We fit short reinforced coolant hoses between the manifolds and servers of liquid-cooled racks, and we crimp the end fittings ourselves.
We need a source of cut lengths, without fittings, for the next generation of racks.

1. Volume: 200,000 lengths a year.
2. Price: aim for no more than €1.00 a length, delivered.
3. Coolant: water with 25% propylene glycol, 5 to 60 °C, running continuously for ten years. No metal in the hose may touch it.
4. Flow: 11 l/min. Our whole loop is designed to a limit of 1.5 m/s, and the hose must keep to it at its smallest bore.
5. Pressure: the loop reaches 6.9 bar. Rate the hose for at least 14 bar, with burst at four times its rating or more.
6. Fittings: our barbed tails are for DN 12.5 (1/2 inch) hose and take bores of 12.3 to 13.5 mm. Our crimp ferrules take 18.9 to 20.3 mm over the outside, and 15.9 to 18.1 mm over the reinforcement.
7. Couplings are rigidly mounted. Between no pressure and rated pressure, the hose may change length by no more than 2%.
8. Technicians slide steel trays past the hoses. A sheet-metal edge that gets through the outside must not cut what holds the pressure.
9. Inspection: goods-in must see and measure how every length is built, without cutting it. Leave at least 10 mm of each inner layer in view at one end. We trim that end off before crimping.
10. Length: at least 50 mm of complete hose must remain after trimming. The delivered piece must fit a bin pocket 100 mm long.
11. Mass: no more than 40 g a length as delivered, since the hose hangs on the couplings.

## Design

**1. What the brief fixes, and the load cases**

The fittings fix the size class. The flow limit narrows it: 11 l/min at 1.5 m/s needs a bore of 12.5 mm, so the lower end of the tail's range, 12.3 mm, is too small.

I rate the hose at 16 bar, the next standard step above 14. Burst must then be at least 64 bar. There are three cases to design for:
- 16 bar inside, pushing the wall outward and the ends apart
- a steel edge rubbing through the outside
- years of warm water and glycol on the inner surface

**2. A bore that suits both the barb and the flow**

I choose 13.0 mm, held to ±0.3 mm by a mandrel. Both ends of that range, 12.7 and 13.3 mm, suit the tail. At 12.7 mm the area is 126.7 mm², so the speed is 183.3 cm³/s / 1.267 cm² = 145 cm/s, or 1.45 m/s.

**3. Rubber to seal, wire to hold**

The tube is EPDM, with a 1.25 mm wall and 15.5 mm outside. EPDM suits warm water and glycol. Nitrile would seal too, but it ages faster in heat and ozone, and oil resistance is no use here. A fluoropolymer liner would add a material and cost, which works against the price aim.

The tube can't hold the pressure alone. At 16 bar its hoop stress would be 1.6 × 13 / (2 × 1.25) = 8.3 MPa, and soft rubber balloons at that. A braid must carry the load.

Yarn could carry it, and would be lighter. It loses on the sheet-metal edge, which cuts yarn far more easily than hard steel wire. I therefore use carbon steel hose wire of 2,150 MPa. Stainless wire would resist rust better, but the price aim favours brass-plated hose wire, a stock item on the reel.

**4. One braid, sized by how well it backs the tube**

A second braid of the same wire doesn't fit. Two braids, each 1.4 mm deep, would reach 14.8 + 4 × 1.4 = 20.4 mm with no cover, and the ferrule stops at 20.3 mm. The second would also add about 19 g to a 31 g piece, and the limit is 40 g.

The single braid has 80 wires of 0.55 mm, 40 in each direction, laid as ten strands of four. Equal numbers in each hand cancel the twist. Strength doesn't settle the count; the gaps do, because the tube would push out through an open weave. Each hand covers 40 × 0.55 / (π × 16.2 × cos 54.7°) = 75% of the surface. Both together cover about 1 − 0.25² = 94%.

On the same diameter, wire of 0.30 mm would need 40 × 0.55 / 0.30 = 73 wires a hand for the same cover. It would make a lighter, more supple hose, but with more wire to wind and less steel to stop an edge.

**5. A lay angle that keeps the length steady**

A braid laid closer to the axis than 54.7° shortens under pressure, and one laid further from it lengthens. The mean braid diameter is 16.2 mm, so the lead must be π × 16.2 / tan 54.7° = 36 mm.

At 16 bar:
- Tension in each wire is 1.6 × 16.2 × 36 / (2 × 80 × sin 54.7°) = 7.1 N.
- Stress is 7.1 / 0.238 mm² = 30 MPa.
- The wires' pull along the hose is 80 × 7.1 × cos 54.7° = 330 N. The end load on the mean diameter is 1.6 × π/4 × 16.2² = 330 N, so the two balance.

**6. Room for the wires to cross**

Each strand passes over two and under two. Two stacked wires need 1.1 mm. I allow 1.4 mm, from 14.8 to 17.6 mm diameter, so that a round wire can dive under its neighbours without a kink. The dives bend at a radius of at least five wire diameters. That strains the wire surface by up to 0.275 / 2.75 = 10%, which it takes as a permanent set in the braider.

The lower wire at each crossing beds 0.35 mm into the uncured tube and leaves 0.9 mm of rubber beneath it.

**7. A cover that fills the weave**

A loose sleeve would leave air along the wires, where water could creep. I extrude the cover into the weave, down to the tube, and cure the wall as one. Its rubber is EPDM too, so that both layers cure together. Peroxide-cured EPDM doesn't bond to brass plating by itself, so the braided tube is first dipped in rubber-to-metal cement.

The outside is 19.6 mm, the middle of the ferrule's range. That leaves 1.0 mm of rubber over the wire crests.

**8. A stepped end for inspection**

At one end 14 mm of tube is bare, then 14 mm of braid. A wire's over-and-under pattern repeats every 7.2 mm along the hose, so an inspector sees nearly two repeats. The remaining 58 mm is complete hose, and the piece is 86 mm long. All layers are flush at the other end.

**9. Making 17 km a year**

The volume is 200,000 × 0.086 m = 17.2 km, a few batches on a shared hose line.
- **Tube:** extruded over a flexible mandrel. This asks for one constant section with an even wall.
- **Wire:** bought plated, on the reel. All 80 wires are the same stock, and take their shape in a braider with 20 carriers.
- **Cover:** extruded uncured onto the braid under vacuum. It also has one constant section, and the wires make their own room in the rubber.

**Order of assembly**

1. Extrude the tube onto its mandrel and chill it.
2. Braid all 80 wires over it at once, under even tension.
3. Dip in cement and dry.
4. Extrude the cover into the weave under vacuum.
5. Sheath the hose, cure it in steam for 30 minutes at 160 °C, then cool it and strip the sheath.
6. Blow out the mandrel with water and proof test at 32 bar, twice the rating.
7. Cut to length and step back the cover and braid at one end.
8. Flush the bore and cap it.

**Check against the brief**

1. Volume: met by the choice of continuous processes; 17.2 km a year.
2. Price: not costed; a quote for 200,000 a year must show whether it keeps to €1.00 delivered. A single braid, stock plated wire and one type of rubber serve it. The stepped end works against it: its bonded layers take work to strip back, and 28 of every 86 mm is thrown away.
3. Coolant: no metal touches it, met; the bore is all EPDM. Ten years at up to 60 °C is to be tested.
4. Speed: met, 1.45 m/s at the smallest bore, where 1.5 is allowed.
5. Pressure: the wires carry 16 bar at 30 MPa. At 75% braid efficiency they would break near 16 × 0.75 × 2,150 / 30 = 860 bar. The rubber across the gaps and the crimped joints will give way sooner, so rating and burst are to be tested. The rating holds only for the covered length.
6. Fittings: met as drawn; bore 12.7 to 13.3 mm (12.3 to 13.5 allowed), 17.6 mm over the braid (15.9 to 18.1), 19.6 mm outside (18.9 to 20.3). The last two still need tolerances: the braid may grow by no more than 0.5 mm, and the outside may grow or shrink by no more than 0.7 mm.
7. Length change: near zero by calculation, against a limit of 2%; to be tested.
8. Sheet-metal edge: to be tested.
9. Layers in view: met, 14 mm each for the 10 mm asked.
10. Length: met, 58 mm complete (at least 50) and 86 mm overall (pocket 100).
11. Mass: met, 31 g of the 40 g allowed, of which 80 × 0.24 = 19 g is wire.

**Trade-offs I accept**
- The wire is far stronger than the pressure needs, and makes the hose stiff. I estimate a least bend radius of 130 mm, still to be tested, so the couplings should be nearly in line. Whether they are is open: the buyer must be asked how far they can be out.
- The deep weave leaves only 1.0 mm of cover to wear through.
- At the stepped end the braid has no cover over it, and the cut wire ends are bare steel, so stock must be kept dry.

design.py (build123d, millimetres) builds the pieces and their assembly, and ends with product, the parts list, where each made piece names the folder of its shop programs. Its other words: bodies: what moves as one, the first standing still; joins: how the copies of a body hold; order: each copy with the way it comes from, and how far; stands: false if it is held, hung or bolted down; part_of: the larger machine; in_place: wound, tied or threaded where it sits; yearly: how many are made in a year; spec: the ratings, loads, sizes and flows of such a product.

FILE: design.py
"""Wire-braid coolant hose: EPDM tube, one braid of plated steel wire, EPDM cover, cured as one wall and stepped back at one end."""
import math
from itertools import pairwise

from build123d import *


LENGTH = 86.0  # all three layers are cut flush at the far end
STEP = 14.0
BORE = 13.0  # DN 12.5 (1/2 inch), for a barbed hose tail
BORE_TOLERANCE = 0.3  # held by the mandrel
TUBE_OD = 15.5  # also the cover's bore: its rubber fills the weave and meets the tube
BRAID_BORE = 14.8  # the lower wires bed into the uncured tube and leave 0.9 of it
BRAID_OD = 17.6
COVER_OD = 19.6  # for a DN 12.5 compact crimp ferrule, 18.9 to 20.3
BRAID_LENGTH = LENGTH - STEP
COVER_LENGTH = BRAID_LENGTH - STEP

WIRE_D = 0.55  # each hand covers 75% of the tube, both together 95%
STRANDS = 10  # in each hand, of four wires each: a braid of 20 carriers
LEAD = 36.0
FLOAT_LEAD = 45.0  # between its dives a strand is pushed aside against its neighbour, which closes the weave
MEAN_R = (BRAID_OD + BRAID_BORE) / 4
WAVE = (BRAID_OD - WIRE_D) / 2 - MEAN_R  # a wire rises and dips this far from the middle of the braid

# Degrees round the hose
STRAND_STEP = 360 / STRANDS  # also from one rib of the herringbone to the next
WIRE_STEP = 7.8  # within a strand; a small window stays where four strands meet
WAVE_STEP = 4.4  # from one wire's crest to its neighbour's
FLOAT = 13.0  # the level part of a crest or trough; the rest is the dive, which bends at a radius of 5 wire diameters or more
BRAID_TURN = 44.0

# Hand, strand and place in the strand. Wires of one hand differ only in where the cut falls in their wave.
WIRES = {
    "Right wire A": (1, 0, 0.5),
    "Right wire B": (1, 0, 1.5),
    "Right wire C": (1, 1, 0.5),
    "Right wire D": (1, 1, 1.5),
    "Left wire A": (-1, 0.5, -1.5),
    "Left wire B": (-1, 0.5, -0.5),
    "Left wire C": (-1, 0.5, 0.5),
    "Left wire D": (-1, 0.5, 1.5),
}


def make_tube():
    with BuildPart() as tube:
        with BuildSketch(Plane.YZ):
            Circle(TUBE_OD / 2)
            Circle(BORE / 2, mode=Mode.SUBTRACT)
        extrude(amount=LENGTH)
    return tube.part


def make_cover():
    # A plain section from the tube outward: the room that the embedded wires take is not cut out of it
    with BuildPart() as cover:
        with BuildSketch(Plane.YZ):
            Circle(COVER_OD / 2)
            Circle(TUBE_OD / 2, mode=Mode.SUBTRACT)
        extrude(amount=COVER_LENGTH)
    return cover.part


def wire_path(name):
    """A wire's centre line: a helix about X that floats over two strands, then under two."""
    hand, strand, place = WIRES[name]
    start = strand * STRAND_STEP + place * WIRE_STEP
    ribs = math.ceil(STRANDS * BRAID_LENGTH / LEAD / 2) + 2

    def point(rib, along):
        crest = hand * rib * STRAND_STEP + place * WAVE_STEP
        x = (hand * (crest - start) * LEAD + along * FLOAT_LEAD) / 360
        return Vector(x, MEAN_R + hand * WAVE * (-1) ** rib, 0).rotate(Axis.X, crest + hand * along)

    with BuildLine() as path:
        floats = [ThreePointArc(point(rib, -FLOAT / 2), point(rib, 0), point(rib, FLOAT / 2)) for rib in range(-ribs, ribs + 1)]
        for a, b in pairwise(floats):  # an S of two tangent arcs leads from each float to the next
            gap, lean = b @ 0 - a @ 1, a % 1 - b % 0
            ahead = gap.dot(a % 1 + b % 0)
            reach = gap.length**2 / (ahead + math.hypot(ahead, gap.length * lean.length))
            middle = (a @ 1 + b @ 0 + lean * reach) / 2
            first = TangentArc(a @ 1, middle, tangent=a % 1)
            TangentArc(middle, b @ 0, tangent=first % 1)
    return path.wire()


def make_wire(name):
    path = wire_path(name)
    with BuildPart() as wire:
        with BuildSketch(Plane(path @ 0, z_dir=path % 0)):
            Circle(WIRE_D / 2)
        sweep(path=path)
        for side in (1, -1):  # both ends are cut with the hose, square to its axis
            split(bisect_by=Plane((side * BRAID_LENGTH / 2, 0, 0), z_dir=(-side, 0, 0)))
    return wire.part


if __name__ == "__main__":
    axis = Pos(0, 0, COVER_OD / 2)
    braid = axis * Pos(STEP + BRAID_LENGTH / 2, 0, 0) * Rot(BRAID_TURN, 0, 0)
    # The weave repeats at every second strand, and is the same end for end.
    places = [braid * Rot(k * STRAND_STEP, 0, 0) * Rot(0, flip, 0) for k in range(0, STRANDS, 2) for flip in (0, 180)]
    wires = {name: make_wire(name) for name in WIRES}
    assembly = Compound(children=[
        axis * make_tube(),  # Tube-1
        *[place * wires["Right wire A"] for place in places],  # Right wire A
        *[place * wires["Right wire B"] for place in places],  # Right wire B
        *[place * wires["Right wire C"] for place in places],  # Right wire C
        *[place * wires["Right wire D"] for place in places],  # Right wire D
        *[place * wires["Left wire A"] for place in places],  # Left wire A
        *[place * wires["Left wire B"] for place in places],  # Left wire B
        *[place * wires["Left wire C"] for place in places],  # Left wire C
        *[place * wires["Left wire D"] for place in places],  # Left wire D
        axis * Pos(LENGTH - COVER_LENGTH, 0, 0) * make_cover(),  # Cover-1
    ])

RUBBER = {"material": "rubber EPDM", "finish": "#101010 plastic"}
# One wire for the whole braid. It comes straight, ready plated with copper-rich brass, and takes its helix and its wave in the braider.
STEEL = {"bought": f"hose wire {WIRE_D}, 2150 MPa, brass plated, on the reel", "material": "spring steel", "finish": "copper", "grams": 0.24, "flexible": True}
BRAID = [f"{name}-{k + 1}" for k in range(STRANDS) for name in WIRES]
LOOP = {"of": "PG25", "lpm": 11, "bar": 6.9}

product = {
    "name": "Wire-braid coolant hose, 13 mm bore",
    "yearly": 200000,
    "pieces": {
        "Tube": {"folder": "tube", **RUBBER},
        **{name: STEEL for name in WIRES},
        "Cover": {"folder": "cover", **RUBBER},
    },
    "bodies": {"hose": ["Tube-1", *BRAID, "Cover-1"]},
    "joins": [
        *[[wire, "Tube-1", "tie"] for wire in BRAID],  # braided on under tension
        *[["Cover-1", wire, "glue"] for wire in BRAID],  # the braided tube is dipped in a rubber-to-metal cement, which sets in the cure
        ["Cover-1", "Tube-1", "glue"],  # cemented and vulcanised together through the weave
    ],
    "order": [
        {"put": ["Tube-1"]},  # uncured and chilled, on its mandrel
        *[{"put": [wire], "in_place": "wound"} for wire in BRAID],  # the braider's 20 bobbins lay all 80 at once
        {"put": ["Cover-1"], "in_place": "poured"},  # extruded uncured into the weave, under vacuum; then the hose is steam cured, 30 minutes at 160 C, and cut
    ],
    "stands": False,  # in use it hangs between its end fittings
    "part_of": "liquid cooling loop of a server rack",
    "spec": {
        "size": [LENGTH, COVER_OD, COVER_OD],
        "grams": 31,
        "mates": [["Tube-1", "hose tail DN 12.5"]],
        "loop": LOOP,
        "flows": [{**LOOP, "in": [1, 0, COVER_OD / 2], "out": [LENGTH - 1, 0, COVER_OD / 2], "bore": BORE - BORE_TOLERANCE}],
        "loads": [{"in": "Tube-1", "bar": 16}],  # the rating of the covered length, where the braid bears it at 30 MPa; the bare step does not
    },
}
